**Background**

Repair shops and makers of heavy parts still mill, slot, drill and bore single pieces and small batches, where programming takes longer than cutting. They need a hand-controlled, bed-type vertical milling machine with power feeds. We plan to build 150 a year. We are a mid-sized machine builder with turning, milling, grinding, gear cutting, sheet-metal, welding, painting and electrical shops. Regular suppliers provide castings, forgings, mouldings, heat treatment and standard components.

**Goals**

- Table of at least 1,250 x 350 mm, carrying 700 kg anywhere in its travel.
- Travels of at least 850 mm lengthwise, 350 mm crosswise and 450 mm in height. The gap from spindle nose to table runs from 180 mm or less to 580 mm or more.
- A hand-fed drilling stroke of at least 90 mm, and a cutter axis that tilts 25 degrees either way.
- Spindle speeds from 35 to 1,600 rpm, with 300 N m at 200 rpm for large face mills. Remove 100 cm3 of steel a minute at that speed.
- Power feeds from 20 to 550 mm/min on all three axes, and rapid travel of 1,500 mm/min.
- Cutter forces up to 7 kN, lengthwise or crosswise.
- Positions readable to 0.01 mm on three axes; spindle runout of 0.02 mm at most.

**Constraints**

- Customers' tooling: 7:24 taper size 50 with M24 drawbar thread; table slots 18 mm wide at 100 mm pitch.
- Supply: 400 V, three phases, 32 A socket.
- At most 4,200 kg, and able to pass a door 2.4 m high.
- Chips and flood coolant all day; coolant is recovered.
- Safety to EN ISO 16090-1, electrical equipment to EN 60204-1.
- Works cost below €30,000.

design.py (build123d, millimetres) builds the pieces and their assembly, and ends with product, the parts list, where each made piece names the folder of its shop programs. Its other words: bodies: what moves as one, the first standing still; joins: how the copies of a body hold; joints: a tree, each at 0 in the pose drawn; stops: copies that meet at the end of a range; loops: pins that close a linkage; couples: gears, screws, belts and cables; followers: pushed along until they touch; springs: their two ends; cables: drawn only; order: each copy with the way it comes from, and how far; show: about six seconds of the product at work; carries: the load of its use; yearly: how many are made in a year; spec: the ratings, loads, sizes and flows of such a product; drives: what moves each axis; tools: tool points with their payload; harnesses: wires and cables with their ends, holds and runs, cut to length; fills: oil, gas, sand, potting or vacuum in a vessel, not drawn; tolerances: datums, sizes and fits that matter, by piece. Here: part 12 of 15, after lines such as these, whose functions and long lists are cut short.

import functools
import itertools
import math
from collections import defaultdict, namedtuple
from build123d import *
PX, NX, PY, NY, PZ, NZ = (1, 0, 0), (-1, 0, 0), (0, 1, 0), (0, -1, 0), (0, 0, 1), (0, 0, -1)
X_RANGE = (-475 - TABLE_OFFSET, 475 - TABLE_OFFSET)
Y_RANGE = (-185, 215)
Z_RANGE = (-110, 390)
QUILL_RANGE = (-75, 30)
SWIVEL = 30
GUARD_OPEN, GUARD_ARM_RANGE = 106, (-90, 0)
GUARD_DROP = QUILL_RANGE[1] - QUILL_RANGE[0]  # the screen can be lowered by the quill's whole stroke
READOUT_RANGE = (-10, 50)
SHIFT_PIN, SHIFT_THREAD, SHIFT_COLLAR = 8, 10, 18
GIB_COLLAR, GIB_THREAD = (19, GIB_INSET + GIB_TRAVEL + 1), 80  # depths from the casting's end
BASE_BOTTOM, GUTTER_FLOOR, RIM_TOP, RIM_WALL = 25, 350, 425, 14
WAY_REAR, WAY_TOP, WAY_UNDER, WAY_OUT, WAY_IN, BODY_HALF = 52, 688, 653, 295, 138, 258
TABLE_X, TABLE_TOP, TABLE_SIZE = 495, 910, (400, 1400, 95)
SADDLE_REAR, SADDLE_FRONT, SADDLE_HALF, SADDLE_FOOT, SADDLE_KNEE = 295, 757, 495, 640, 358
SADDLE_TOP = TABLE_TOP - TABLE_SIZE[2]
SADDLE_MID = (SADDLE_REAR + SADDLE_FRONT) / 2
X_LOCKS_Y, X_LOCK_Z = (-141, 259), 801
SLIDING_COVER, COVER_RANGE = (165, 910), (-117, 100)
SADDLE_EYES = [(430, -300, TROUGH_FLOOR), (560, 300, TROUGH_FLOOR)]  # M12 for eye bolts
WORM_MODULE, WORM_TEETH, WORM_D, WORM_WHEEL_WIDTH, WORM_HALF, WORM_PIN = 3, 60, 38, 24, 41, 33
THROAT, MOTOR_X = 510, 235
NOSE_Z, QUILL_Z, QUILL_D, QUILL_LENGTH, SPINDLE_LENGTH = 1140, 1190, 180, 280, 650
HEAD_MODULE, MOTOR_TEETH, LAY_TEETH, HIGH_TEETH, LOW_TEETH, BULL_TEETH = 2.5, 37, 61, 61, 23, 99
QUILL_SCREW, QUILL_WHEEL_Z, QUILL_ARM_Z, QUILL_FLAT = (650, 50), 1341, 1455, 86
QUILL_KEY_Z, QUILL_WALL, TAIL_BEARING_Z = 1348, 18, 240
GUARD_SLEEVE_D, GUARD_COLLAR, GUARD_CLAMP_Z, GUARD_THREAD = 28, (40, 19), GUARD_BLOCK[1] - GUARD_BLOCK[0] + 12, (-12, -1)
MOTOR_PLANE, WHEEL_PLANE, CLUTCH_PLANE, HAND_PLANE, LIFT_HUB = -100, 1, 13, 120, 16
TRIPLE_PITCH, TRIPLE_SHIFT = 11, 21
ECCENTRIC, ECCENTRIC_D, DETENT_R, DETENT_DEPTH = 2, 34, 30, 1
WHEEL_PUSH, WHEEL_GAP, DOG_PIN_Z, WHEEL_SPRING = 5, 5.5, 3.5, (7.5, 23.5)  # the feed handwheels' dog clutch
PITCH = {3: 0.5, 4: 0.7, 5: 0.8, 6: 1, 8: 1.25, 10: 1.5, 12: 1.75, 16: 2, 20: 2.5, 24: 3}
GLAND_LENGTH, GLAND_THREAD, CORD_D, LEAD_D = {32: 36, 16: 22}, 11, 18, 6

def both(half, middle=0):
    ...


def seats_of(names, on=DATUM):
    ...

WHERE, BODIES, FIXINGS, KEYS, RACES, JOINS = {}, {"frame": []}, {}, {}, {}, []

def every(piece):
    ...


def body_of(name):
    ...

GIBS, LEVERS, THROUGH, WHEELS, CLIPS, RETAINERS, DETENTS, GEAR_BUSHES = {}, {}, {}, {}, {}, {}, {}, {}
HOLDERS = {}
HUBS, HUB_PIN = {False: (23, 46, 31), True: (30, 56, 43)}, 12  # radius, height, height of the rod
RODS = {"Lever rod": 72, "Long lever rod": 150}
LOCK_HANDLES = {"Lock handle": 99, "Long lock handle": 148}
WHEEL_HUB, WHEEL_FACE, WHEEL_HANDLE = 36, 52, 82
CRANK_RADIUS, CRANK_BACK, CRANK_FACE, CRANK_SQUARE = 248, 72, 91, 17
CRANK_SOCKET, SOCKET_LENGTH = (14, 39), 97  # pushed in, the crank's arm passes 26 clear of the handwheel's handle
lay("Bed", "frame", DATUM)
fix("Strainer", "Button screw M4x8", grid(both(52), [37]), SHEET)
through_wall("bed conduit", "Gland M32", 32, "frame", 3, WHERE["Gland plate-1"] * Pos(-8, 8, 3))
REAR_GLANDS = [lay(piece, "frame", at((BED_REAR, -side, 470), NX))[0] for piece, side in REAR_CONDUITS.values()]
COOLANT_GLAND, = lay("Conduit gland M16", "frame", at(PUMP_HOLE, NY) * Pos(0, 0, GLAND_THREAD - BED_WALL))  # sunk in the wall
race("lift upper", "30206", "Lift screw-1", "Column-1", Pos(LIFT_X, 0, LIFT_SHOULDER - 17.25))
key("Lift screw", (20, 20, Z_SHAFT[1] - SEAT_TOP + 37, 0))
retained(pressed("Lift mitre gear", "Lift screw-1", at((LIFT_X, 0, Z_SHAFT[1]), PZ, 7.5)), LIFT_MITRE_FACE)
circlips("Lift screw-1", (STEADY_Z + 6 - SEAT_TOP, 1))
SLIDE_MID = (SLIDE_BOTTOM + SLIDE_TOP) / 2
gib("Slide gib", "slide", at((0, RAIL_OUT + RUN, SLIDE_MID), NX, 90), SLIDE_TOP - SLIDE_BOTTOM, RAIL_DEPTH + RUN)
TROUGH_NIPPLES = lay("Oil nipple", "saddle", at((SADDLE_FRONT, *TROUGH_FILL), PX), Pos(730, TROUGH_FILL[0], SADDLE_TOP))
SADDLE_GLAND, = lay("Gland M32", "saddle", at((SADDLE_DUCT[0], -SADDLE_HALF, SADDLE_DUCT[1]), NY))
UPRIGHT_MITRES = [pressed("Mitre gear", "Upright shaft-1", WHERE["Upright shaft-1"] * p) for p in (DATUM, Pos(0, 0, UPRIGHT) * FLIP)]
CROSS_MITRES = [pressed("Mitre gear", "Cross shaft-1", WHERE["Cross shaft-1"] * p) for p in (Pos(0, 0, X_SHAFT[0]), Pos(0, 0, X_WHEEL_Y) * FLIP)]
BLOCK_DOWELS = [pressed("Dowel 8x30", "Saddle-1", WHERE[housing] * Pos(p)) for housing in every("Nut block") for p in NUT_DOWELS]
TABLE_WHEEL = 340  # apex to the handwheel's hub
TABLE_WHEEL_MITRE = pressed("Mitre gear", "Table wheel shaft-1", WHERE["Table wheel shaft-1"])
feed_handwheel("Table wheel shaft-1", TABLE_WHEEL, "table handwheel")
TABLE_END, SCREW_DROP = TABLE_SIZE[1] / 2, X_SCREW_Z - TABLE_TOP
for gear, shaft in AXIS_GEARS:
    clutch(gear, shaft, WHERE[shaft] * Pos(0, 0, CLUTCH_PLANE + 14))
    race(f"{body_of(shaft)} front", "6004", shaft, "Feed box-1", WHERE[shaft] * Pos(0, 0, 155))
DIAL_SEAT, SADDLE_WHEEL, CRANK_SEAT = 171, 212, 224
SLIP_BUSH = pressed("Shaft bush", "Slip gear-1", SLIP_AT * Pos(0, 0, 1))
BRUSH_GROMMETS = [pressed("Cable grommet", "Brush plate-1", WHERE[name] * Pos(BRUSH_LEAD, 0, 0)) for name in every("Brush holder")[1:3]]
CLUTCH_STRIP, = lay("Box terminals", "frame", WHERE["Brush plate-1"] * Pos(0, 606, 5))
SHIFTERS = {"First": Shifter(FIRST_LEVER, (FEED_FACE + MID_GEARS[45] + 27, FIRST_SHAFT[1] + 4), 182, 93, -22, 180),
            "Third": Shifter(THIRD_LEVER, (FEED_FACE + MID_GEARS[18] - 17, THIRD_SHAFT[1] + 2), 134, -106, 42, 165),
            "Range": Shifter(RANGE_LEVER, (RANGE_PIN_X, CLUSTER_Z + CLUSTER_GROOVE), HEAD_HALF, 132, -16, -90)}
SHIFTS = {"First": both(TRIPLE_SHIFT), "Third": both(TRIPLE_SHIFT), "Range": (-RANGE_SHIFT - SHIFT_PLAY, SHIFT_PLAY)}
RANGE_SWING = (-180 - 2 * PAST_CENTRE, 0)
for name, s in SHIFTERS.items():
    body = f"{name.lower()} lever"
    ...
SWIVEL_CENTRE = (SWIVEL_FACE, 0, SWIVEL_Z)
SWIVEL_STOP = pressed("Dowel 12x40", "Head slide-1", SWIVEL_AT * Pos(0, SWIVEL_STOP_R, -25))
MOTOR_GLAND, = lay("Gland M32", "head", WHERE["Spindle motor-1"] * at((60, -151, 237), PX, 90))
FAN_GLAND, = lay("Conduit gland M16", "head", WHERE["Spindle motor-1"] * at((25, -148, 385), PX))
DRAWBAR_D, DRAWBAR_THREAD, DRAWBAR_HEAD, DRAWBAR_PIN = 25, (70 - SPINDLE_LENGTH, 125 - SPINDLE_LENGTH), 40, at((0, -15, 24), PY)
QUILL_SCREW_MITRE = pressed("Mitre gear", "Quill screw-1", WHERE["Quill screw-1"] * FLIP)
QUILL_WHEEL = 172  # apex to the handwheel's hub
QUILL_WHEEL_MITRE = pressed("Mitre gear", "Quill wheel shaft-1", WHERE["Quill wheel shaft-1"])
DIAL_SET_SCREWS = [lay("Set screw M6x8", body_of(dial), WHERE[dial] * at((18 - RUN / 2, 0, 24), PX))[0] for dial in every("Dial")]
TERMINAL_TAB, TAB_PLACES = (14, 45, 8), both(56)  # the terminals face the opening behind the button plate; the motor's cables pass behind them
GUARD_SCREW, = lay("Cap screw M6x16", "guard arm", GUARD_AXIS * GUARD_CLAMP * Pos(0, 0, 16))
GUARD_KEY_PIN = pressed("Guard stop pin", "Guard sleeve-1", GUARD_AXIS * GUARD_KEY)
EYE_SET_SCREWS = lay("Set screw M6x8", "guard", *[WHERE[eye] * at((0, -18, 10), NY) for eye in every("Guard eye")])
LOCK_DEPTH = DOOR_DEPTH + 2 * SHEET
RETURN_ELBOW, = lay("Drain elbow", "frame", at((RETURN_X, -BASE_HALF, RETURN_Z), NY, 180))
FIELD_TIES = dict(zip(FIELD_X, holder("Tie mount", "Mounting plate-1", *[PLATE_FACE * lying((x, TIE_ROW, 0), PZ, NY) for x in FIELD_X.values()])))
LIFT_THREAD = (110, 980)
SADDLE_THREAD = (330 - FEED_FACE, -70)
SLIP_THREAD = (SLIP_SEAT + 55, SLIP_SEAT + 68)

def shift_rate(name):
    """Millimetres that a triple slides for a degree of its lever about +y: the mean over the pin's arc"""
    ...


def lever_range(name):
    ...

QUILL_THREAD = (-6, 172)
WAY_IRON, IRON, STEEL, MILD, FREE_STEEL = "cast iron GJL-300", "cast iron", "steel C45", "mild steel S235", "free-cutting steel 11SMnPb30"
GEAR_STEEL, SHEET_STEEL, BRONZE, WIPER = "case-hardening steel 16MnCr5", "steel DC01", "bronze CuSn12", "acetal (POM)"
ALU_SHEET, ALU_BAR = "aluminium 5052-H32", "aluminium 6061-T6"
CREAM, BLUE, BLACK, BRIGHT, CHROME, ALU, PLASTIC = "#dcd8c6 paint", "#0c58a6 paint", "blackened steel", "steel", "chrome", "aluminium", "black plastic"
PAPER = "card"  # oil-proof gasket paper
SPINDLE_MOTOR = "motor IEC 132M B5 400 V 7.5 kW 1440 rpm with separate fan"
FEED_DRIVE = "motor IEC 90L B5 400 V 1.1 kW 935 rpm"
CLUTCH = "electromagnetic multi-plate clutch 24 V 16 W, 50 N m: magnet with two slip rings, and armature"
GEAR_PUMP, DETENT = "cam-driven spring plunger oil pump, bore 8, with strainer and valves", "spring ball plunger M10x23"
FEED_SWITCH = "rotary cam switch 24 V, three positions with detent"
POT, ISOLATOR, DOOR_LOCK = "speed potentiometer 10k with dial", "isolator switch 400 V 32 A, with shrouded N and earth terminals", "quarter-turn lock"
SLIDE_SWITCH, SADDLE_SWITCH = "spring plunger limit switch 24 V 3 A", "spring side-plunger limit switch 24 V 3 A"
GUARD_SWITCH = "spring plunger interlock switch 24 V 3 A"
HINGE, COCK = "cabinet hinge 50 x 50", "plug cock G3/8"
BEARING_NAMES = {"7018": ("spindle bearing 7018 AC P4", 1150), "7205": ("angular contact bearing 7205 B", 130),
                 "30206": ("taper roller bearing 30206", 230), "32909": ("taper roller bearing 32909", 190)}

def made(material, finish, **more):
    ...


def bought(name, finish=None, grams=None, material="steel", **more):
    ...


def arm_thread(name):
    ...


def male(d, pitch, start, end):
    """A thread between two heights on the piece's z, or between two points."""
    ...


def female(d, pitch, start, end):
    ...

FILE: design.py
def lid_threads():
    """The threads in the spindle motor's two terminal boxes."""
    on = WHERE["Spindle motor-1"]
    holes = [(4, PITCH[4], on.inverse() * place, FIXINGS["Terminal lid"].grip, 14) for place in FIXINGS["Terminal lid"].places]
    holes += [(d, 1.5, *seats_of([name], on), 0, wall) for d, name, wall in ((32, MOTOR_GLAND, 6), (16, FAN_GLAND, GLAND_THREAD))]
    return [female(d, pitch, *[tuple(round(v, 3) for v in (seat * Pos(0, 0, -depth)).position) for depth in (start, end)]) for d, pitch, seat, start, end in holes]


def point(name, *offset):
    return tuple(round(v, 4) for v in (WHERE[name] * Pos(*offset or (0, 0, 0))).position)


def facing(name, sign=1):
    return tuple(round(sign * v, 6) + 0.0 for v in Plane(WHERE[name]).z_dir)


def tapped_for(name, d, start, end, pitch=None):
    return female(d, pitch or PITCH[d], point(name, 0, 0, start), point(name, 0, 0, end))


def hub_thread(large):
    radius, _, z = HUBS[large]
    return female(10, 1.5, (radius - 20, 0, z), (radius - 2, 0, z))


def rod_threads(name):
    return [male(10, 1.5, -14, 0), male(10, 1.5, RODS[name], RODS[name] + 16)]


def wheel_thread(seat):
    return [male(12, 1.75, seat + WHEEL_HUB + 2.5, seat + WHEEL_HUB + 14)]


def standard(piece):
    """Screws, keys and rolling bearings, by their names."""
    kind, *_, size = piece.split()
    if kind == "Key":
        width, length = (int(v) for v in size.split("x"))
        return bought(f"parallel key DIN 6885 A {size}", BRIGHT, round(0.0065 * width**2 * length))
    if kind == "Bearing":
        number = piece.split()[1]
        if number not in BEARING_NAMES:
            return bought(f"BEARING {number}")
        name, grams = BEARING_NAMES[number]
        return bought(name, BRIGHT, round(grams * (0.25 if size == "inner" else 0.75)))
    return bought(f"ISO4762 {size}", BLACK) if kind == "Cap" else bought(f"ISO7380 {size}", "zinc steel")


PIECES = {
    "Bed": made(WAY_IRON, BLUE),
    "Strainer": made(SHEET_STEEL, BLACK),
    "Round cover": made(SHEET_STEEL, CREAM),
    "Bed round cover": made(SHEET_STEEL, BLUE, folder="round_cover"),
    "Motor hatch": made(SHEET_STEEL, BLUE),
    "Stop sleeve": made(STEEL, BLACK),
    "Trip dog": made(STEEL, BLACK),
    "Upper dog": made(STEEL, BLACK),
    "Lower dog": made(STEEL, BLACK),
    "Gland plate": made(SHEET_STEEL, BLUE),
    "Rear way plate": made(SHEET_STEEL, BLACK),
    "Front way plate": made(SHEET_STEEL, BLACK),
    "Cover guide": made(MILD, BRIGHT),
    "Sliding cover": made(SHEET_STEEL, BLACK),
    "Cover apron": made(WIPER, PLASTIC),
    "Bridge plate": made(IRON, CREAM),
    "Column": made(WAY_IRON, CREAM),
    "Column hood": made(SHEET_STEEL, BLUE),
    "Rating plate": made(ALU_SHEET, ALU),
    "Lift screw": made(STEEL, BRIGHT, threads=[male(44, 8, *LIFT_THREAD), male(30, 1.5, -12, 0)]),
    "Screw steady": made(MILD, BLACK),
    "Flinger": made(FREE_STEEL, BLACK),
    "Counterweight": made(IRON, "dark grey paint"),
    "Weight guide": made(BRONZE, "bronze"),
    "Weight rod": made(STEEL, BRIGHT),
    "Rod strap": made(MILD, BLACK),
    "Wheel bar": made(MILD, BLACK),
    "Sprocket shaft": made(STEEL, BRIGHT),
    "Sprocket spacer": made(FREE_STEEL, BRIGHT),
    "Head slide": made(WAY_IRON, CREAM, threads=[tapped_for("Short lock screw-1", 12, -50, -8)]),
    "Swivel worm": made(GEAR_STEEL, BRIGHT),
    "Worm shaft": made(STEEL, BLACK),
    "Worm wheel": made("alloy steel 42CrMo4", BRIGHT),
    "Slide keeper": made(IRON, CREAM),
    "Slide gib": made(IRON, BRIGHT),
    "Saddle gib": made(IRON, BRIGHT),
    "Table gib": made(IRON, BRIGHT),
    "Lift nut": made(BRONZE, "bronze", threads=[female(44, 8, -70, 15)]),
    "Slide wiper": made(WIPER, "grey plastic"),
    "Slide wiper left": made(WIPER, "grey plastic"),
    "Switch plate": made(MILD, BLACK),
    "Reader plate": made(MILD, CREAM),
    "Saddle": made(WAY_IRON, BLUE, threads=[tapped_for("Short lock screw-2", 12, -56, -28), *[female(12, 1.75, (x, y, z - 24), (x, y, z)) for x, y, z in SADDLE_EYES],
                                            *[female(12, 1.75, (SADDLE_FRONT - 44, y, X_LOCK_Z), (SADDLE_FRONT, y, X_LOCK_Z)) for y in X_LOCKS_Y]]),
    "Saddle keeper": made(IRON, BRIGHT),
    "Short keeper": made(IRON, BRIGHT),
    "Clamp block": made(STEEL, BLACK),
    "Saddle wiper": made(WIPER, "light grey plastic"),
    "Saddle wiper left": made(WIPER, "light grey plastic"),
    "Saddle nut": made(BRONZE, "bronze", threads=[female(32, 6, -44, 12)]),
    "Lock screw": made(STEEL, BRIGHT, threads=[male(12, 1.75, -40, -4)]),
    "Short lock screw": made(STEEL, BLACK, threads=[male(12, 1.75, -40, -4)]),
    **{name: made(FREE_STEEL, CHROME) for name in LOCK_HANDLES},
    "Saddle cover": made(MILD, BLUE),
    "Saddle panel": made(ALU_SHEET, ALU),
    "Panel visor": made(SHEET_STEEL, BLUE),
    "Reader angle": made(MILD, BLACK),
    "Rule pointer": made(ALU_SHEET, ALU),
    "Upright shaft": made(STEEL, BRIGHT),
    "Cross shaft": made(STEEL, BRIGHT),
    "Cross gear": made(GEAR_STEEL, BRIGHT),
    "Mitre washer": made(FREE_STEEL, BLACK),
    "Nut gear": made(GEAR_STEEL, BRIGHT),
    "Table nut": made(BRONZE, "bronze", threads=[female(32, 6, -32, 32)]),
    "Nut block": made(IRON, BRIGHT),
    "Nut shim": made(STEEL, BRIGHT),
    "Shaft block": made(IRON, BRIGHT),
    "Shaft cap": made(IRON, BLACK),
    "Table wheel sleeve": made(IRON, BRIGHT),
    "Table wheel shaft": made(STEEL, BRIGHT, threads=wheel_thread(TABLE_WHEEL + WHEEL_GAP)),
    "Dial": made(FREE_STEEL, CHROME),
    "End dial": made(FREE_STEEL, CHROME),
    "Handwheel": made(IRON, CHROME, threads=[female(8, 1.25, (WHEEL_HANDLE, 0, WHEEL_FACE - 15), (WHEEL_HANDLE, 0, WHEEL_FACE))]),
    "Feed handwheel": made(IRON, CHROME, threads=[female(8, 1.25, (WHEEL_HANDLE, 0, WHEEL_FACE - 15), (WHEEL_HANDLE, 0, WHEEL_FACE))]),
    "Wheel spring": made("spring steel", BLACK),
    "Handle": made(FREE_STEEL, CHROME, threads=[male(8, 1.25, -12, 0)]),
    "Table": made(WAY_IRON, BRIGHT),
    "Table keeper": made(STEEL, BRIGHT),
    "End tray": made(IRON, CREAM),
    "Table strainer": made("stainless steel 304", BRIGHT),
    "Table screw": made(STEEL, BRIGHT, threads=[male(32, 6, -TABLE_END + 40, TABLE_END), *[male(20, 2.5, side * (TABLE_END + 15), side * (TABLE_END + 45)) for side in (-1, 1)]]),
    "Short stop tube": made(MILD, BLACK),
    "Long stop tube": made(MILD, BLACK),
    "Table dog": made(STEEL, BLACK),
    "Table rule": made(ALU_SHEET, ALU),
    "Scale cover": made(ALU_SHEET, ALU),
    "Feed base": made(IRON, BLUE),
    "Feed box": made(IRON, BLUE),
    "Feed lid": made(MILD, BLUE),
    "Box gasket": made("card", PAPER),
    "Cover gasket": made("rubber NBR", "black rubber"),
    "Inspection cover": made(MILD, BLUE),
    "Lid gasket": made("card", PAPER),
    "Window gasket": made("card", PAPER),
    "Brush plate": made(MILD, BLACK),
    "Rear brush plate": made(MILD, BLACK),
    "Slip hub": made(STEEL, BRIGHT),
    "Slip gear": made(GEAR_STEEL, BRIGHT),
    "Slip lining": made("phosphor bronze", "bronze"),
    "Collar lining": made("phosphor bronze", "bronze"),
    "Slip plate": made(STEEL, BRIGHT),
    "Motor wheel": made(GEAR_STEEL, BRIGHT),
    "Pump eccentric": made(GEAR_STEEL, BRIGHT),
    "Gear spacer": made(FREE_STEEL, BRIGHT),
    "Magnet spacer": made(FREE_STEEL, BRIGHT),
    "Feed chart plate": made(ALU_SHEET, ALU),
    "Lever plate": made(ALU_SHEET, ALU),
    "Bore plug": made(MILD, BLUE),
    "Saddle screw": made(STEEL, BRIGHT, threads=[male(32, 6, *SADDLE_THREAD), male(25, 1.5, -10, CLUTCH_PLANE)]),
    "Bearing cap": made(FREE_STEEL, BRIGHT),
    "Spline shaft": made(STEEL, BRIGHT),
    "Lift shaft": made(STEEL, BRIGHT),
    "Clutch gear": made(GEAR_STEEL, BRIGHT),
    "Central gear": made(GEAR_STEEL, BRIGHT),
    "Feed wheel": made(GEAR_STEEL, BRIGHT),
    "Rapid gear": made(GEAR_STEEL, BRIGHT),
    "Hand gear 24": made(GEAR_STEEL, BRIGHT),
    "Hand gear 36": made(GEAR_STEEL, BRIGHT),
    "Hand gear 48": made(GEAR_STEEL, BRIGHT),
    "Change gear 37": made(GEAR_STEEL, BRIGHT),
    "Change gear 45": made(GEAR_STEEL, BRIGHT),
    "Change gear 60": made(GEAR_STEEL, BRIGHT),
    "Change gear 73": made(GEAR_STEEL, BRIGHT),
    "Feed pinion": made(GEAR_STEEL, BRIGHT),
    "Triple stop": made(MILD, BRIGHT),
    "First shaft": made(STEEL, BRIGHT),
    "Middle shaft": made(GEAR_STEEL, BRIGHT),
    "Third shaft": made(GEAR_STEEL, BRIGHT),
    "Output shaft": made(STEEL, BRIGHT, threads=[male(20, 1, *SLIP_THREAD)]),
    "First triple": made(GEAR_STEEL, BRIGHT),
    "Third triple": made(GEAR_STEEL, BRIGHT),
    "Gear ring 30": made(GEAR_STEEL, BRIGHT),
    "Gear ring 45": made(GEAR_STEEL, BRIGHT),
    "Gear ring 53": made(GEAR_STEEL, BRIGHT),
    "Gear ring 72": made(GEAR_STEEL, BRIGHT),
    "First shift shaft": made(STEEL, BRIGHT),
    "First shift arm": made(MILD, BLACK, threads=[arm_thread("First")]),
    "Third shift shaft": made(STEEL, BRIGHT),
    "Third shift arm": made(MILD, BLACK, threads=[arm_thread("Third")]),
    "Range shift shaft": made(STEEL, BRIGHT),
    "Range shift arm": made(MILD, BLACK, threads=[arm_thread("Range")]),
    **{f"{name} shift pin": made("alloy steel 42CrMo4", BRIGHT, threads=[male(SHIFT_THREAD, 1, 1.5, 8)]) for name in SHIFTERS},
    "Range fork": made(BRONZE, "bronze"),
    "Fork sleeve": made(BRONZE, "bronze"),
    "Fork rod": made(STEEL, BRIGHT),
    "Mitre gear": made(GEAR_STEEL, BRIGHT),
    "Splined mitre gear": made(GEAR_STEEL, BRIGHT),
    "Lift mitre gear": made(GEAR_STEEL, BRIGHT),
    "Saddle wheel shaft": made(STEEL, BRIGHT, threads=wheel_thread(SADDLE_WHEEL + WHEEL_GAP)),
    "Crank shaft": made(STEEL, BRIGHT),
    "Crank socket": made(STEEL, BLACK, threads=wheel_thread(SOCKET_LENGTH + WHEEL_GAP)),
    "Crank": made("ductile iron", BLUE, threads=[female(8, 1.25, (CRANK_RADIUS, 0, CRANK_FACE - 15), (CRANK_RADIUS, 0, CRANK_FACE))]),
    "Lever hub": made(FREE_STEEL, CHROME, threads=[hub_thread(False)]),
    "Large lever hub": made(FREE_STEEL, CHROME, threads=[hub_thread(True)]),
    "Trip hub": made(FREE_STEEL, CHROME, threads=[hub_thread(True)]),
    "Lever rod": made(FREE_STEEL, CHROME, threads=rod_threads("Lever rod")),
    "Long lever rod": made(FREE_STEEL, CHROME, threads=rod_threads("Long lever rod")),
    "Head housing": made(IRON, BLUE),
    "Head lid": made(IRON, BLUE),
    "Drawbar cap": made(ALU_BAR, "#26262a paint"),
    "Motor plate": made(MILD, BLUE),
    "Tower seal": made("rubber NBR", "black rubber"),
    "Left side cover": made(ALU_BAR, BLUE),
    "Right side cover": made(ALU_BAR, BLUE),
    "Name plate": made(ALU_SHEET, "#cfc49f paint"),
    "Head panel": made(ALU_SHEET, "#dedcd6 paint"),
    "Swivel scale": made(ALU_SHEET, ALU),
    "Motor pinion": made(GEAR_STEEL, BRIGHT),
    "Layshaft": made(GEAR_STEEL, BRIGHT),
    "Lay wheel": made(GEAR_STEEL, BRIGHT),
    "Drive sleeve": made("alloy steel 42CrMo4", BRIGHT),
    "High gear": made(GEAR_STEEL, BRIGHT),
    "Bull gear": made(GEAR_STEEL, BRIGHT),
    "Quill": made(STEEL, BRIGHT),
    "Quill key": made(STEEL, BRIGHT, threads=[female(6, 1, 5, QUILL_WALL)]),
    "Nose ring": made(STEEL, BRIGHT),
    "Spindle": made("case-hardening steel 20MnCr5", BRIGHT, threads=[male(90, 2, QUILL_Z - NOSE_Z + 48, QUILL_Z - NOSE_Z + 66)]),
    "Drive key": made(STEEL, BLACK),
    "Drawbar": made("alloy steel 42CrMo4", BLACK, threads=[male(24, 3, *DRAWBAR_THREAD)]),
    "Drawbar head": made("alloy steel 42CrMo4", BLACK),
    "Quill arm": made(BRONZE, "bronze", threads=[female(20, 4, *[(QUILL_SCREW[1], y, QUILL_SCREW[0] - THROAT - QUILL_FLAT) for y in (-15, 33)])]),
    "Quill screw": made(STEEL, BRIGHT, threads=[male(20, 4, *QUILL_THREAD)]),
    "Quill screw bush": made(BRONZE, "bronze"),
    "Thrust washer": made(STEEL, BLACK),
    "Quill wheel sleeve": made(IRON, BRIGHT),
    "Quill wheel shaft": made(STEEL, BRIGHT, threads=wheel_thread(QUILL_WHEEL)),
    "Rear lock sleeve": made(BRONZE, "bronze", threads=[female(16, 2, -45, -3)]),
    "Front lock sleeve": made(STEEL, BRIGHT),
    "Quill lock screw": made(STEEL, BRIGHT, threads=[male(16, 2, -48, 2)]),
    "Button box": made(SHEET_STEEL, BLUE),
    "Terminal tab": made(MILD, BLUE, threads=[female(4, 0.7, 0, TERMINAL_TAB[2])]),
    "Button box back": made(SHEET_STEEL, BLUE),
    "Button plate": made(ALU_SHEET, ALU),
    "Coolant block": made(MILD, BLACK),
    "Guard bracket": made(ALU_BAR, BLUE),
    "Guard rod": made(MILD, "zinc steel"),
    "Guard sleeve": made(FREE_STEEL, "zinc steel", threads=[male(25, 1.5, *GUARD_THREAD)]),
    "Sensor tab": made(MILD, "zinc steel"),
    "Guard eye": made(MILD, BLUE),
    "Guard frame": made(SHEET_STEEL, BLUE),
    "Guard pane": made("PC", "clear"),
    "Cabinet": made(SHEET_STEEL, CREAM),
    "Cabinet rim": made(SHEET_STEEL, CREAM),
    "Door seal": made("foam", "black rubber"),
    "Cabinet door": made(SHEET_STEEL, CREAM),
    "Plate stud": made(MILD, CREAM),
    "Earth stud": made(MILD, BRIGHT),
    "Mounting plate": made("galvanised steel DX51D", "zinc steel"),
    "Coolant tank": made(SHEET_STEEL, CREAM),
    "Tank end": made(SHEET_STEEL, CREAM),
    "Pump shelf": made(MILD, CREAM),
    "Tank weir": made(SHEET_STEEL, CREAM),
    "Tank lid": made(SHEET_STEEL, CREAM),
    "Return pipe": made(MILD, CREAM),
    "Drain boss": made(MILD, CREAM),
    "Readout bracket": made(ALU_BAR, CREAM),
    "Inner readout arm": made(ALU_BAR, CREAM),
    "Outer readout arm": made(ALU_BAR, CREAM),
    "Spindle motor": bought(SPINDLE_MOTOR, BLUE, 78300, threads=lid_threads()),
    "Terminal lid": bought("terminal box lid with gasket, frame size 132", BLUE, 280, "aluminium A380"),
    "Spindle motor shaft": bought(SPINDLE_MOTOR, BRIGHT, 1400),
    "Feed motor": bought(FEED_DRIVE, BLUE, 22600),
    "Feed motor shaft": bought(FEED_DRIVE, BRIGHT, 400),
    "Clutch armature": bought(CLUTCH, BRIGHT, 330),
    "Clutch magnet": bought(CLUTCH, BLACK, 950),
    "Shaft bush": bought("wrapped steel and PTFE plain bearing bush 20x23x20", BRIGHT, 15),
    "Upright bush": bought("wrapped steel and PTFE plain bearing bush 20x23x25", BRIGHT, 19),
    "Brush holder": bought("twin brush holder for wet clutch slip rings, 24 V 3 A", "brass", 45, "brass C360"),
    "Box terminals": bought("push-in terminal strip 2.5 mm2 400 V, 20 ways of four clamps", "light grey plastic", 80, "PA6"),
    "Pillar M6x70": bought("hexagon spacer pillar M6x70, male and female", "zinc steel", 46, threads=[male(6, 1, -8, 0), female(6, 1, 56, 70)]),
    "Pillar M6x60": bought("hexagon spacer pillar M6x60, male and female", "zinc steel", 39, threads=[male(6, 1, -8, 0), female(6, 1, 46, 60)]),
    "Gear oil pump": bought(GEAR_PUMP, BLACK, 260),
    "Pump plunger": bought(GEAR_PUMP, BRIGHT, 11),
    "Circlip 20": bought("circlip DIN 471 20x1.2", BLACK, 1.3, "spring steel", flexible=True),
    "Circlip 32": bought("circlip DIN 471 32x1.5", BLACK, 3.5, "spring steel", flexible=True),
    "Circlip 70": bought("circlip DIN 471 70x2.5", BLACK, 22, "spring steel", flexible=True),
    "Shaft seal 20x35x6": bought("radial shaft seal DIN 3760 A 20x35x6 NBR", "black rubber", 7, "rubber NBR"),
    "Quill wiper": bought("rod wiper 180x192x7 NBR", "black rubber", 20, "rubber NBR"),
    "Shaft seal 25x40x5": bought("radial shaft seal DIN 3760 A 25x40x5 NBR", "black rubber", 8, "rubber NBR"),
    "Shaft seal 32x45x7": bought("radial shaft seal DIN 3760 A 32x45x7 NBR", "black rubber", 16, "rubber NBR"),
    "Shaft seal 35x62x7": bought("radial shaft seal DIN 3760 A 35x62x7 NBR", "black rubber", 26, "rubber NBR"),
    "Shaft seal 70x100x10": bought("radial shaft seal DIN 3760 A 70x100x10 NBR", "black rubber", 62, "rubber NBR"),
    "Disc spring": bought("disc spring DIN 2093 A 40", BLACK, 16, "spring steel"),
    "Guard disc spring": bought("disc spring DIN 2093 C 50", BLACK, 14, "spring steel"),
    "Slip nut": bought("self-locking slotted nut M20x1", BLACK, 22, threads=[female(20, 1, 0, 7)]),
    "Shim 20x28": bought("shim ring DIN 988 20x28x1", BRIGHT, 2.4),
    "Shim 15x22": bought("support ring DIN 988 S15x22", BRIGHT, 2.4),
    "Oil manifold": bought("oil distributor with eight metering units", "brass", 400, "brass C360"),
    "Oil union": bought("pipe union M8x1 for tube 4", "brass", 9, "brass C360", threads=[male(8, 1, -7, 0)]),
    "Slide distributor": bought("flange-mounted oil distributor with three metering units", "brass", 200, "brass C360"),
    "Drain elbow": bought("swivel hose elbow G1 x 32", BLACK, 330, threads=[male(33.25, 2.309, -16, 0)]),
    "Sprocket": bought("sprocket 10B-1 z15, bore 20 H7", BLACK, 500),
    "Chain anchor": bought("chain anchor bolt M16 for 10B-1", BLACK, 130, threads=[male(16, 2, -30, 0)]),
    "Levelling foot": bought("levelling foot M24, pad 110", BLACK, 1200, threads=[male(24, 3, BASE_BOTTOM, BASE_BOTTOM + 48)]),
    "Collet chuck": bought("collet chuck SK50 ER40", BRIGHT, 3200, threads=[female(24, 3, 55, 101.75)]),
    "Coolant pump": bought("coolant pump 400 V 90 W, 12 l/min", "dark grey paint", 4500),
    "Oil pump": bought("central lubrication pump 24 V 10 W, 0.5 l, 10 bar, with two main outlets and a metered one", "#3a2a1c plastic", 1500),
    "Oil plug": bought("oil plug M16x1.5", BRIGHT, 35, threads=[male(16, 1.5, -10, 0)]),
    "Head oil pump": bought("submersible oil gear pump 24 V 12 W, 1 l/min, with strainer", BLACK, 380),
    "Oil nipple": bought("oil and grease nipple DIN 71412 M10x1", BLACK, 10, threads=[male(10, 1, -8, 0)]),
    "Sight glass": bought("oil sight glass M27x1.5", ALU, 25, threads=[male(27, 1.5, -10, 0)]),
    "Core plug": bought("push-in plug 24", PLASTIC, 10, "HDPE"),
    "Ball plunger": bought(DETENT, BLACK, 9, threads=[male(10, 1.5, 2.5, 25.5)]),
    "Plunger ball": bought(DETENT, BRIGHT, 1),
    "Lever knob": bought("taper knob M10", PLASTIC, 25, "bakelite", threads=[female(10, 1.5, 0, 20)]),
    "Feed switch": bought(FEED_SWITCH, PLASTIC, 120, threads=[male(22, 1.5, -17, -1)]),
    "Feed switch shaft": bought(FEED_SWITCH, BRIGHT, 50),
    "Limit switch": bought(SLIDE_SWITCH, "#b9b4a4 paint", 180),
    "Saddle switch": bought(SADDLE_SWITCH, PLASTIC, 140),
    "Limit plunger": bought(SLIDE_SWITCH, BRIGHT, 11),
    "Saddle plunger": bought(SADDLE_SWITCH, BRIGHT, 11),
    "Guard switch": bought(GUARD_SWITCH, PLASTIC, 80),
    "Guard plunger": bought(GUARD_SWITCH, BRIGHT, 11),
    "Guard sensor": bought("flat inductive safety sensor 40 x 26 x 12 with PUR lead, 24 V, range 4", BLACK, 39),
    "Push button": bought("push button 22 mm 24 V", CHROME, 40, threads=[male(22, 1.5, -14, 0)]),
    "Selector switch": bought("selector switch 22 mm 24 V", PLASTIC, 45, threads=[male(22, 1.5, -14, 0)]),
    "Emergency stop": bought("emergency stop button 22 mm 24 V", "#d8342c plastic", 60, threads=[male(22, 1.5, -14, 0)]),
    "Speed dial": bought(POT, CHROME, 70, threads=[male(22, 1.5, -18, 0)]),
    "Speed knob": bought(POT, PLASTIC, 25),
    "Isolator": bought(ISOLATOR, "#e8c41c plastic", 200),
    "Isolator handle": bought(ISOLATOR, "#d8342c plastic", 40),
    "Door lock": bought(DOOR_LOCK, PLASTIC, 35, threads=[male(22, 1.5, -18, 0)]),
    "Door lock spindle": bought(DOOR_LOCK, CHROME, 25, threads=[female(5, 0.8, -LOCK_DEPTH, 9 - LOCK_DEPTH)]),
    "Door lock cam": bought("cam 40 for a quarter-turn lock", "zinc steel", 20),
    "Speed display": bought("spindle speed display 24 V 2 W", "#56788c plastic", 150, "ABS"),
    "Readout": bought("three-axis position readout 24 V 15 W", "#8c8f94 paint", 2400, threads=[female(8, 1.25, 0, 8)]),
    "Table scale": bought("glass scale 1000 mm with reading head, 5 V", ALU, 1100),
    "Table reader": bought("glass scale 1000 mm with reading head, 5 V", PLASTIC, 90),
    "Saddle scale": bought("glass scale 450 mm with reading head, 5 V", ALU, 560),
    "Saddle reader": bought("glass scale 450 mm with reading head, 5 V", PLASTIC, 90),
    "Column scale": bought("glass scale 550 mm with reading head, 5 V", ALU, 660),
    "Column reader": bought("glass scale 550 mm with reading head, 5 V", PLASTIC, 90),
    "Work lamp": bought("machine lamp 24 V 35 W", "#3b3b3d paint", 1400),
    "Hose clip": bought("hose clip 16", BLACK, 10),
    "Hose tail": bought("hose tail G3/8 x 13", BLACK, 40, threads=[male(16.66, 1.337, -11, 0)]),
    "Coolant cock": bought(COCK, BLACK, 160, threads=[male(16.66, 1.337, -11, 0), female(16.66, 1.337, 64, 76)]),
    "Cock handle": bought(COCK, CHROME, 40),
    "Coolant nozzle": bought("jointed coolant hose G3/8 with nozzle", "#1c5fa8 plastic", 90, "acetal (POM)", threads=[male(16.66, 1.337, (-11, 0, 0), (0, 0, 0))]),
    "Vent": bought("louvred filter vent 150", "#cfc9b8 plastic", 150, "ABS"),
    "Filter fan": bought("louvred filter fan 150, 24 V 7 W", "#cfc9b8 plastic", 450, "ABS"),
    "Hinge leaf": bought(HINGE, "black paint", 45),
    "Hinge door leaf": bought(HINGE, "black paint", 40),
    "Converter": bought("frequency converter 400 V 7.5 kW, with screen clamps", "dark grey plastic", 4500),
    "Braking resistor": bought("braking resistor 75 ohm, aluminium-clad, with thermal switch", ALU, 620, ALU_BAR),
    "Transformer": bought("control transformer 400 V to 230 V and 24 V, 400 VA", "dark grey paint", 5500),
    "Mounting rail": bought("DIN rail 35 x 7.5, 416 long", "zinc steel", 140),
    "Mains plug": bought("mains plug IEC 60309, 400 V 32 A, five pins", "#c0281e plastic", 300, "PA6"),
    "Wiring duct": bought("slotted wiring duct 40 x 60, 420 long", "grey plastic", 110, "PVC"),
    "Duct lid": bought("lid for wiring duct 40, 420 long", "grey plastic", 42, "PVC"),
    "Breaker": bought("motor circuit breaker 3-pole 400 V with overload release", "light grey plastic", 350, "PA6"),
    "Lamp fuse": bought("fuse holder 1-pole, with fuse 10x38 4 A, for 24 V", "light grey plastic", 60, "PA6"),
    "Power supply": bought("power supply 24 V 240 W", "light grey plastic", 900, "PA6"),
    "Contactor": bought("contactor 400 V 25 A, coil 24 V with suppressor, auxiliary contacts 1 NO and 1 NC", "light grey plastic", 380, "PA6"),
    "Safety relay": bought("safety relay 24 V", "light grey plastic", 200, "PA6"),
    "Terminal strip": bought("18 terminal blocks 6 mm2 of four clamps, feed-through or earth", "light grey plastic", 210, "PA6"),
    "Gland M32": bought("gland M32x1.5 for corrugated conduit 22", PLASTIC, 45, "PA6", threads=[male(32, 1.5, -GLAND_THREAD, 0)]),
    "Trunk gland M32": bought("gland M32x1.5 for corrugated conduit 26", PLASTIC, 45, "PA6", threads=[male(32, 1.5, -GLAND_THREAD, 0)]),
    "Conduit gland M16": bought("gland M16x1.5 for corrugated conduit 13", PLASTIC, 12, "PA6", threads=[male(16, 1.5, -GLAND_THREAD, 0)]),
    "Conduit elbow": bought("swept elbow gland M32x1.5 for corrugated conduit 26", PLASTIC, 75, "PA6", threads=[male(32, 1.5, -GLAND_THREAD, 0)]),
    "Cable grommet": bought("strain relief grommet for hole 10 and cable 6", "black rubber", 0.5, "rubber NBR"),
    "Tie mount": bought("cable tie mount for screw M4", PLASTIC, 1, "PA6"),
    "Cable clip": bought("lined cable clip DIN 3016 11, for screw M6", "zinc steel", 7),
    "Cord grip M32": bought("cable gland M32x1.5 with strain relief, EN 62444", PLASTIC, 45, "PA6", threads=[male(32, 1.5, -11, 0)]),
    "Gland M16": bought("cable gland M16x1.5 with strain relief, and a seat for corrugated conduit 9", PLASTIC, 10, "PA6", threads=[male(16, 1.5, -11, 0)]),
    "Ring nut M32": bought("ring nut M32x1.5", PLASTIC, 4, "PA6", threads=[female(32, 1.5, 0, 5)]),
    "Ring nut M22": bought("ring nut M22x1.5", PLASTIC, 4, "PA6", threads=[female(22, 1.5, 0, 5)]),
    "Ring nut M16": bought("ring nut M16x1.5", PLASTIC, 4, "PA6", threads=[female(16, 1.5, 0, 5)]),
    "Locknut KMK5": bought("locknut KMK 5 with locking insert", BLACK, 30, threads=[female(25, 1.5, 0, 9)]),
    "Locknut KMK6": bought("locknut KMK 6 with locking insert", BLACK, 55, threads=[female(30, 1.5, 0, 9)]),
    "Locknut KMK18": bought("locknut KMK 18 with locking insert", BLACK, 560, threads=[female(90, 2, 0, 16)]),
    "T-bolt M16": bought("T-slot bolt DIN 787 M16", BLACK, 200, threads=[male(16, 2, 45, 92)]),
    "Slot nut M6": bought("T-nut DIN 508 M6x8", BLACK, 8, threads=[female(6, 1, -13, -3)]),
    "Gib screw M8x40": bought("slotted large-head screw DIN 921 M8x40", BLACK, 30, threads=[male(8, 1.25, -40, 0)]),
    "Pivot screw": bought("shoulder screw ISO 7379 16x40 M12", BLACK, 110, threads=[male(12, 1.75, -18, 0)]),
    "Friction washer": bought("disc spring pack DIN 2093 31.5 x 16.3", BLACK, 20, "spring steel"),
    "Set screw M6x8": bought("ISO4026 M6x8"),
    "Nut M4": bought("ISO4032 M4", BLACK),
    "Nut M16": bought("ISO4032 M16", BLACK),
    "Nut M20": bought("ISO4032 M20", BLACK),
    "Dome nut M12": bought("DIN1587 M12", CHROME),
    "Washer M12": bought("ISO7089 M12", BLACK),
    "Washer M16": bought("ISO7089 M16", BLACK),
    "Toothed washer": bought("toothed lock washer DIN 6797 A8", "zinc steel", 1),
    "Washer M24": bought("ISO7089 M24", BLACK),
    "Dowel 16x80": bought("ISO2338 16x80"),
    "Dowel 12x40": bought("ISO2338 12x40"),
    "Dowel 8x30": bought("ISO2338 8x30"),
    "Dog pin": bought("ISO2338 6x36"),
    "Arm pin": bought("heavy slotted spring pin ISO 8752 4x20", BLACK, 1.2, "spring steel"),
    "Countersunk screw M5x16": bought("ISO10642 M5x16", BLACK),
    "Pin 4x40": bought("heavy slotted spring pin ISO 8752 4x40", BLACK, 2.5, "spring steel"),
    "Quill pointer": bought("ISO2338 6x45"),
    "Guard stop pin": bought("ISO2338 5x16"),
    "Stop pin": bought("hardened dowel pin ISO 8734 6x20", BRIGHT, 4.4),
}
for piece in dict.fromkeys(name.rpartition("-")[0] for name in WHERE):
    if piece not in PIECES:
        PIECES[piece] = standard(piece)
    elif "bought" not in PIECES[piece]:
        PIECES[piece].setdefault("folder", piece.lower().replace(" ", "_"))


# ======================================================================== Motion

def joint(name, kind, on, moves, through, axis, span=None, **more):
    return {"name": name, "type": kind, "on": on, "moves": moves, "at": through, "axis": axis, **({"range": span} if span else {}), **more}


def turns(body, on, axis=None, span=None, kind="hinge", **more):
    """A body that turns about the axis of its first copy."""
    first = BODIES[body][0]
    return joint(body, kind, on, body, point(first), axis or facing(first), span, **more)


def geared(follows, drive, ratio, *between):
    return {"follows": follows, "drive": drive, "ratio": ratio, "between": between}


def stops(name, span, *pairs):
    return [{"joint": name, "at": end, "between": pair} for end, pair in zip(span, pairs)]


JOINTS = [
    joint("y axis", "slide", "frame", "saddle", (SADDLE_MID, 0, WAY_TOP), PX, Y_RANGE),
    joint("x axis", "slide", "saddle", "table", (TABLE_X, 0, SADDLE_TOP), PY, X_RANGE),
    joint("z axis", "slide", "frame", "slide", (0, 0, SLIDE_MID), PZ, Z_RANGE),
    joint("swivel", "hinge", "slide", "head", SWIVEL_CENTRE, PX, both(SWIVEL), holds_by=["T-bolt M16-1", "Head slide-1"]),
    turns("swivel worm", "slide"),
    turns("quill", "head", PZ, QUILL_RANGE, "slide", holds_by=["Quill screw-1", "Quill arm-1"]),
    turns("spindle", "quill"),
    *[turns(body, "head", PZ) for body in ("drive sleeve", "layshaft", "spindle motor", "quill screw")],
    turns("quill wheel", "head"),
    turns("range gears", "drive sleeve", PZ, SHIFTS["Range"], "slide"),
    joint("range fork", "slide", "head", "range fork", point("Fork sleeve-1"), PZ, SHIFTS["Range"]),
    turns("range lever", "head", PY, RANGE_SWING, holds_by=DETENTS["range"]),
    turns("counterweight", "frame", NZ, Z_RANGE, "slide"),
    turns("sliding cover", "frame", PX, COVER_RANGE, "slide"),
    *[turns(body, "frame") for body in ("lift screw", "front sprockets", "rear sprockets", "saddle screw", "spline shaft", "lift shaft", "saddle clutch gear", "central gear",
                                        "saddle wheel", "lift crank", "feed motor", "first shaft", "middle shaft", "third shaft", "output shaft", "rapid gear")],
    *[turns(body, "saddle") for body in ("spline gear", "upright shaft", "cross shaft", "table nut", "table wheel")],
    *[turns(f"{name} triple", f"{name} shaft", PX, both(TRIPLE_SHIFT), "slide") for name in ("first", "third")],

    *[turns(f"{name.lower()} lever", "frame", PY, lever_range(name), holds_by=DETENTS[name.lower()]) for name in ("First", "Third")],
    *[turns(body, body_of(switch), None, both(30), holds_by=[switch, BODIES[body][0]]) for body, switch in zip(("table lever", "saddle lever", "lift lever"), every("Feed switch"))],
    *[turns(body, on, None, (0, 40), "screw", pitch=PITCH[12]) for body, on in (("slide lock", "slide"), ("saddle lock", "saddle"), ("left table lock", "saddle"), ("right table lock", "saddle"))],
    turns("quill lock", "head", None, (0, 70), "screw", pitch=PITCH[16]),
    *[turns(f"{on} plunger", on, None, (0, 5), "slide") for on in ("slide", "saddle")],
    *[turns(body_of(ball), body_of(plunger), None, (0, 2 * DETENT_DEPTH), "slide") for ball, plunger in zip(every("Plunger ball"), every("Ball plunger"))],
    turns("pump plunger", "frame", None, (0, 2 * ECCENTRIC + 1), "slide"),
    *[turns(f"{name} handwheel", f"{name} wheel", None, (-WHEEL_PUSH, 0), "turn-slide", holds_by=[f"Wheel spring-{k + 1}", f"Feed handwheel-{k + 1}"]) for k, name in enumerate(("table", "saddle"))],
    turns("crank", "lift crank", None, (-WHEEL_PUSH, 0), "turn-slide", holds_by=["Wheel spring-3", "Crank-1"]),
    turns("speed knob", "head", None, both(135), holds_by=["Speed dial-1", "Speed knob-1"]),
    turns("coolant cock", "head", None, (-90, 0), holds_by=["Coolant cock-1", "Cock handle-1"]),
    turns("guard plunger", "head", None, (0, 3), "slide"),
    turns("guard arm", "head", None, GUARD_ARM_RANGE, holds_by=DETENTS["guard arm"]),
    turns("guard height", "guard arm", None, (-GUARD_DROP, 0), "slide", holds_by=[GUARD_SCREW, "Guard rod-1"]),
    turns("guard", "guard height", None, (0, GUARD_OPEN), after={"quill lock": 70}, holds_by=[EYE_SET_SCREWS[0], "Guard rod-1"]),
    joint("door", "hinge", "frame", "door", point("Hinge leaf-1", 0, 0, 7), facing(THROUGH["cabinet top"][0][0]), (0, 110), after={"door lock": 90}, holds_by="hand"),
    turns("door lock", "door", None, (0, 90), holds_by=["Door lock-1", "Door lock spindle-1"]),
    turns("isolator", "frame", None, (0, 90), holds_by=["Isolator-1", "Isolator handle-1"]),
    turns("readout arm", "frame", None, READOUT_RANGE, holds_by=["Friction washer-1", "Inner readout arm-1"]),
    turns("readout", "readout arm", None, READOUT_RANGE, holds_by=["Friction washer-2", "Outer readout arm-1"])]

STOPS = [
    *stops("x axis", X_RANGE, ["Long stop tube-1", "Nut block-2"], ["Short stop tube-1", "Nut block-1"]),
    *stops("y axis", Y_RANGE, ["Short keeper-1", "Stop sleeve-1"], ["Short keeper-2", "Stop sleeve-2"]),
    *stops("z axis", Z_RANGE, ["Slide keeper-1", "Stop sleeve-3"], ["Slide keeper-1", "Stop sleeve-4"]),
    *stops("quill", QUILL_RANGE, *[["Quill arm-1", "Head housing-1"]] * 2),
    *stops("swivel", both(SWIVEL), *[["Head housing-1", SWIVEL_STOP]] * 2),
    *stops("first lever", lever_range("First"), ["First triple-1", "First shaft-1"], ["First triple-1", "Triple stop-1"]),
    *stops("third lever", lever_range("Third"), ["Third triple-1", "Third shaft-1"], ["Third triple-1", RACES["Third shaft front"][0]]),
    *stops("range lever", RANGE_SWING, *[["Range shift pin-1", "Range fork-1"]] * 2),
    *stops("readout arm", READOUT_RANGE, *[["Inner readout arm-1", "Stop pin-4"]] * 2),
    *stops("readout", READOUT_RANGE, *[["Outer readout arm-1", "Stop pin-5"]] * 2),
    *stops("table handwheel.slide", (-WHEEL_PUSH, 0), ["Feed handwheel-1", "Dog pin-1"], ["Feed handwheel-1", "Washer M12-1"]),
    *stops("saddle handwheel.slide", (-WHEEL_PUSH, 0), ["Feed handwheel-2", "Dog pin-2"], ["Feed handwheel-2", "Washer M12-2"]),
    *stops("crank.slide", (-WHEEL_PUSH, 0), ["Crank-1", "Dog pin-3"], ["Crank-1", "Washer M12-3"]),
    *stops("guard arm", GUARD_ARM_RANGE, *[["Guard sleeve-1", "Stop pin-3"]] * 2),
    *stops("guard height", (-GUARD_DROP, 0), *[["Guard rod-1", GUARD_KEY_PIN]] * 2),
    *stops("guard", (0, GUARD_OPEN), *[["Guard eye-2", "Guard stop pin-1"]] * 2)]

COUPLES = [
    geared("table nut", "x axis", -360 / 6, "Table nut-1", "Table screw-1"),
    geared("cross shaft", "table nut", -1, "Cross gear-1", "Nut gear-1"),
    geared("table wheel", "cross shaft", 1, TABLE_WHEEL_MITRE, CROSS_MITRES[1]),
    geared("upright shaft", "cross shaft", 1, UPRIGHT_MITRES[1], CROSS_MITRES[0]),
    geared("spline gear", "upright shaft", -1, "Splined mitre gear-1", UPRIGHT_MITRES[0]),
    geared("spline shaft", "spline gear", 1, "Spline shaft-1", "Splined mitre gear-1"),
    geared("central gear", "spline shaft", -45 / 60, "Central gear-1", "Clutch gear-2"),
    geared("saddle clutch gear", "central gear", -60 / 45, "Clutch gear-1", "Central gear-1"),
    geared("output shaft", "central gear", -60 / 20, "Slip gear-1", "Central gear-1"),
    geared("third shaft", "output shaft", -72 / 18, "Third shaft-1", "Feed wheel-1"),
    geared("middle shaft", "third shaft", -72 / 18, "Middle shaft-1", "Gear ring 72-1"),
    geared("first shaft", "middle shaft", -1, "Gear ring 45-1", "Change gear 45-1"),
    geared("rapid gear", "first shaft", -60 / 45, "Rapid gear-1", "Motor wheel-1"),
    geared("feed motor", "first shaft", -60 / 30, "Feed pinion-1", "Motor wheel-1"),
    # Saddle and head slide
    geared("saddle screw", "y axis", -360 / 6, "Saddle screw-1", "Saddle nut-1"),
    geared("saddle wheel", "saddle screw", -1, "Hand gear 36-2", "Hand gear 36-1"),
    geared("lift screw", "z axis", -360 / 8, "Lift screw-1", "Lift nut-1"),
    geared("lift shaft", "lift screw", -1, "Lift mitre gear-2", "Lift mitre gear-1"),
    geared("lift crank", "lift shaft", -48 / 24, "Hand gear 24-1", "Hand gear 48-1"),
    {"follows": "counterweight", "drive": "z axis", "ratio": 1, "cable": True},  # the chains also turn their sprockets
    # Gear changes
    geared("first triple", "first lever", shift_rate("First"), "Gear ring 30-1", "First shift pin-1"),
    geared("third triple", "third lever", shift_rate("Third"), "Third triple-1", "Third shift pin-1"),
    geared("range gears", "range fork", 1, "High gear-1", "Range fork-1"),
    # Swivel, quill and spindle. The spindle's ratio is the high range's; the low range runs through 23:99
    geared("swivel worm", "swivel", -WORM_TEETH, "Swivel worm-1", "Worm wheel-1"),
    geared("quill screw", "quill", -360 / 4, "Quill screw-1", "Quill arm-1"),
    geared("quill wheel", "quill screw", 1, QUILL_WHEEL_MITRE, QUILL_SCREW_MITRE),
    geared("drive sleeve", "spindle", 1, "Drive sleeve-1", "Spindle-1"),
    geared("layshaft", "drive sleeve", -HIGH_TEETH / LAY_TEETH, "Lay wheel-1", "High gear-1"),
    geared("spindle motor", "layshaft", -LAY_TEETH / MOTOR_TEETH, "Motor pinion-1", "Lay wheel-1")]

LOOPS = [{"between": ["range fork", "range lever"], "type": "slot", "at": point("Range shift pin-1", 0, 0, 17), "axis": PY, "along": PX}]

FOLLOWERS = [{"joint": "sliding cover", "between": ["Sliding cover-1", "Saddle-1"], "pushed": True},
             {"joint": "slide plunger", "between": ["Limit plunger-1", "Upper dog-1", "Lower dog-1"], "toward": -1},
             {"joint": "saddle plunger", "between": ["Saddle plunger-1", *every("Trip dog")], "toward": -1},
             {"joint": "guard plunger", "between": ["Guard plunger-1", "Guard sleeve-1"], "toward": -1},
             {"joint": "pump plunger", "between": ["Pump plunger-1", "Pump eccentric-1"], "toward": -1},
             *[{"joint": f"{name} detent", "between": pair, "toward": -1} for name, pair in DETENTS.items()]]

SPRINGS = [{"copy": spring, "from": [body_of(spring), point(spring)], "to": [body_of(wheel), point(wheel, 0, 0, WHEEL_SPRING[1])]}
           for spring, wheel in zip(every("Wheel spring"), [*every("Feed handwheel"), "Crank-1"])]

# One motor drives the three slides, one at a time, each through its clutch. None has a brake: their trapezoid screws lock themselves, and the head is counterweighted.
FEED = {"by": ["Feed motor-1", "Feed motor shaft-1"], "speed": 28, "brake": False}
DRIVES = [
    {"joint": "x axis", **FEED, "rated": 8000, "peak": 12000},
    {"joint": "y axis", **FEED, "rated": 8000, "peak": 12000, "with": "x axis"},
    {"joint": "z axis", **FEED, "rated": 10000, "peak": 12000, "with": "x axis"},
    # The high range: 82 N m up to 870 rpm, and 7.5 kW above. The low range gives 350 N m from 30 to 200 rpm
    {"joint": "spindle", "by": ["Spindle motor-1", "Spindle motor shaft-1"], "rated": 82, "peak": 123, "speed": 1800 * 6, "brake": False}]


# ======================================================================== Order of assembly

def listed(names):
    """A copy, a group, all copies of a piece, or a list of copies."""
    return list(names) if not isinstance(names, str) else every(names) or [names]


def put(names, way=None, travel=60):
    """Without a way, each copy comes along its own z."""
    ways = {}
    for name in listed(names):
        ways.setdefault(way or facing(name), []).append(name)
    return [{"put": chosen, "from": side, "travel": travel} for side, chosen in ways.items()]


def route(names, *moves):
    return [{"put": listed(names), "path": list(moves)}]


def steps(*lists):
    return [step for part in lists for step in part]


def group(name, first, *lists):
    return [{"group": name, "steps": [{"put": listed(first)}, *steps(*lists)]}]


def screwed(*labels):
    return steps(*[put(FIXINGS[label].names, travel=FIXINGS[label].length + FIXINGS[label].sunk + 2) + put(FIXINGS[label].nuts, travel=12) for label in labels])


def sideways(names, travel, reach=150):
    """From the machine's nearer side, then along their own z."""
    return steps(*[route(side, tuple(travel * v for v in facing(side[0])), (0, sign * reach, 0))
                   for sign in (-1, 1) if (side := [name for name in listed(names) if sign * point(name)[1] > 0])])


def fitted(*pieces, way=None, travel=60):
    return steps(*[put(piece, way, travel) + screwed(piece) for piece in pieces])


def covered(body):
    layers = (every("Cover gasket"), every("Inspection cover"), FIXINGS["Inspection cover"].names)
    return steps(*[put([name for name in names if body_of(name) == body], travel=24) for names in layers])


def nutted(*labels):
    return steps(*[put(THROUGH[label][0], travel=45) + put(THROUGH[label][1], travel=42 if "M22" in THROUGH[label][1][0] else 12) for label in labels])


def holder_screw(name):
    piece, _, k = name.rpartition("-")
    return FIXINGS[piece].names[int(k) - 1]


def holders(*hosts):
    """The pillars, clips and tie mounts on these copies, each screwed down before the next."""
    names = [name for host in hosts for name in HOLDERS[host]]
    return steps(*[in_turn([name] if name in every("Pillar M6x60") else [name, holder_screw(name)], 30) for name in names])


def keyed(shaft, k, hub, way, travel=60):
    return put(KEYS[shaft].names[k], travel=8) + put(hub, way, travel)


def gibbed(name):
    return put(name, tuple(round(v, 6) for v in Plane(GIBS[name][0]).x_dir), GIBS[name][1]) + put(FIXINGS[name].names, travel=GIB_THREAD)


def levered(body, pin_side=1, hub=None):
    own, pin, rod, knob = LEVERS[body]
    return steps(put(hub or own, facing(own)), put(pin, facing(pin, pin_side)), put(rod, travel=50), put(knob, travel=50))


def locked(body, travel=60):
    screw, handle = BODIES[body]
    return group(body, screw, put(handle)) + put(f"@{body}", facing(screw), travel)


def in_turn(names, travel=60, way=None):
    return steps(*[put(name, way, travel) for name in names])


def clipped(shaft, k, way, travel):
    return put(CLIPS[f"{shaft}-1"][k], way, travel)


def sleeved(axis, mitre, k, travel):
    """A handwheel's shaft goes in with its mitre gear and sleeve; then come dial and wheel."""
    shaft, sleeve = f"{axis} wheel shaft", f"{axis} wheel sleeve"
    return steps(group(shaft.lower(), shaft, keyed(shaft, 0, mitre, facing(mitre, -1)), in_turn(RETAINERS.get(mitre, [])), put(sleeve, travel=travel + 130)),
                 put(f"@{shaft.lower()}", facing(mitre), travel), screwed(sleeve), put(f"Dial-{k}", travel=95), put(DIAL_SET_SCREWS[k - 1]),
                 put(KEYS[shaft].names[1:], travel=8), in_turn(WHEELS[f"{shaft}-1"]))


def clutch_pair(k):
    return [f"Clutch armature-{k}", f"Clutch magnet-{k}"]


def end_bearings(shaft):
    return put(RACES[f"{shaft} rear"]) + put(RACES[f"{shaft} front"])


def scaled(axis):
    return put([f"{axis} scale-1", f"{axis} reader-1"]) + screwed(f"{axis} scale", f"{axis} reader")


def shifter(name, arm_moves, pin_moves):
    """The arm is held in place inside, the shaft is pushed through it, and the two are pinned."""
    k = list(SHIFTERS).index(name) + 1
    pin = f"Arm pin-{k}"
    outward = -52 if name == "Range" else math.copysign(25, facing(pin)[0])
    return steps(group(f"{name.lower()} arm", f"{name} shift arm", put(f"{name} shift pin", facing(f"{name} shift pin-1", -1))),
                 route(f"@{name.lower()} arm", *arm_moves), put(f"{name} shift shaft", travel=300),
                 route(pin, tuple(outward * v for v in facing(pin)), *pin_moves), put([f"Ball plunger-{k}", f"Plunger ball-{k}"]))


BED_STEPS = steps(
    [{"put": ["Bed-1"]}], put("Levelling foot", NZ), fitted("Strainer", "Bed round cover", "Trip dog"), put(REAR_GLANDS),
    put(RETURN_ELBOW), put(COOLANT_GLAND),
    route(RACES["spline shaft tail"], (30, 0, 0), (0, 0, 100)), route(RACES["lift shaft tail"], (-30, 0, 0), (0, 0, 200)),
    put("Rear way plate"), put("Front way plate"), put("Sliding cover"), fitted("Cover guide", "Bridge plate"))

SADDLE_STEPS = steps(
    group("upright shaft", "Upright shaft", put(KEYS["Upright shaft"].names[0])),
    *[group(f"bushed {k + 1}", housing, put(f"Shaft bush-{k + 1}"), put(f"Nut shim-{k + 1}", facing(f"Nut shim-{k + 1}", -1)), put(f"Oil union-{k + 7}")) for k, housing in enumerate(every("Nut block"))],
    *[group(f"bushed {k + 3}", housing, put(f"Shaft bush-{k + 3}")) for k, housing in enumerate((*every("Shaft block"), "Shaft cap-1"))],
    group("saddle", "Saddle", put("Upright bush", travel=140), fitted("Saddle nut"), put("Splined mitre gear", NX, 300), put("Circlip 32"), put(UPRIGHT_MITRES[0], NX, 260), put("@upright shaft", NZ, 140),
          keyed("Upright shaft", 1, UPRIGHT_MITRES[1], PZ, 120), *[in_turn(RETAINERS[mitre], 120) for mitre in UPRIGHT_MITRES],
          fitted("Oil manifold", "Cover apron"), put(BLOCK_DOWELS, travel=110), put([f"Oil union-{k}" for k in (1, 2, 3, 5, 6)], travel=100), route("Oil union-4", (0, 0, -10), (-90, 0, 0), (0, 0, 100))),
    put("@saddle", PZ, 120), gibbed("Saddle gib"),
    route("Saddle keeper", (0, 0, -15), (0, 130, 0)), route("Short keeper", (0, 0, -15), (0, -130, 0)), sideways(FIXINGS["Saddle keeper"].names + FIXINGS["Short keeper"].names, 45),
    route("Clamp block", (0, 0, -13.5), (0, -130, 0)), locked("saddle lock"), fitted("Saddle wiper", "Saddle wiper left"),
    put(["Saddle switch-1", "Saddle plunger-1"], NY, 120), screwed("Saddle switch"),
    fitted("Reader angle", way=PY, travel=120), scaled("Saddle"),
    group("gland plate", "Gland plate", nutted("bed conduit", "bed cable")), put("@gland plate", NY, 120), screwed("Gland plate"),
    group("table nut", "Table nut", keyed("Table nut", 0, "Nut gear", None), put(RACES["table nut -1"]), put(RACES["table nut 1"])),
    group("table drive", "Cross shaft", keyed("Cross shaft", 0, "Cross gear", NY, 460), put("@table nut", PZ), put("@bushed 1", NY, 430), put("@bushed 2", PY, 480),
          clipped("Cross shaft", 0, PY, 380), keyed("Cross shaft", 1, CROSS_MITRES[0], PY, 380), put("@bushed 4", PY, 360), put("@bushed 3", PY),
          keyed("Cross shaft", 2, CROSS_MITRES[1], PY), in_turn(RETAINERS[CROSS_MITRES[1]])),
    put("@table drive", PZ, 130), screwed("Nut block", "Shaft block"), put("@bushed 5", NY), screwed("Shaft cap"), sleeved("Table", TABLE_WHEEL_MITRE, 1, 260),
    route(["Feed switch-1", "Feed switch shaft-1"], (0, 0, -38), (60, 0, 0)), put(TROUGH_NIPPLES), put(SADDLE_GLAND), holders("Saddle-1", "Saddle keeper-1"))

# Each shaft takes its gears and bearings under the press. It is then brought in beside its mates, moved across into mesh and pushed into its seat.
FEED_STEPS = steps(
    group("brushes", "Brush plate", put(BRUSH_GROMMETS), put(every("Brush holder")[:3]), put(FIXINGS["Brush holder"].names[:6]), put(CLUTCH_STRIP),
          put(FIXINGS["Box terminals"].names[:2]), holders("Brush plate-1")),
    group("rear brushes", "Rear brush plate", put(every("Brush holder")[3:]), put(FIXINGS["Brush holder"].names[6:])),
    *[group(f"loose gear {k + 1}", gear, put(GEAR_BUSHES[gear])) for k, gear in enumerate(("Clutch gear-1", "Clutch gear-2", "Central gear-1", "Feed wheel-1"))],
    group("rapid clutch", "Rapid gear", put(GEAR_BUSHES["Rapid gear-1"]), put(clutch_pair(5))),
    group("slip gear", "Slip gear", put(SLIP_BUSH, NX)),
    group("output shaft", "Output shaft", put("@loose gear 4", NX, 140), keyed("Output shaft", 0, clutch_pair(4), NX, 130), put("Magnet spacer", NX, 90),
          keyed("Output shaft", 1, "@rapid clutch", NX, 80), put(RACES["Output shaft rear"])),
    group("first triple", "First triple", put("Gear ring 45"), put("Gear ring 30")),
    group("third triple", "Third triple", keyed("Third triple", 0, "Gear ring 72", None), put("Gear ring 53")),
    group("first shaft", "First shaft", keyed("First shaft", 0, "Motor wheel", NX), clipped("First shaft", 0, PX, 240), put("@first triple", PX, 140), put("Triple stop", PX, 80),
          end_bearings("First shaft")),
    group("third shaft", "Third shaft", put("@third triple", PX, 100), end_bearings("Third shaft")),
    *[group(shaft.lower(), shaft, put(RACES[shaft.lower()], NX, 1080)) for shaft in ("Spline shaft", "Lift shaft")],
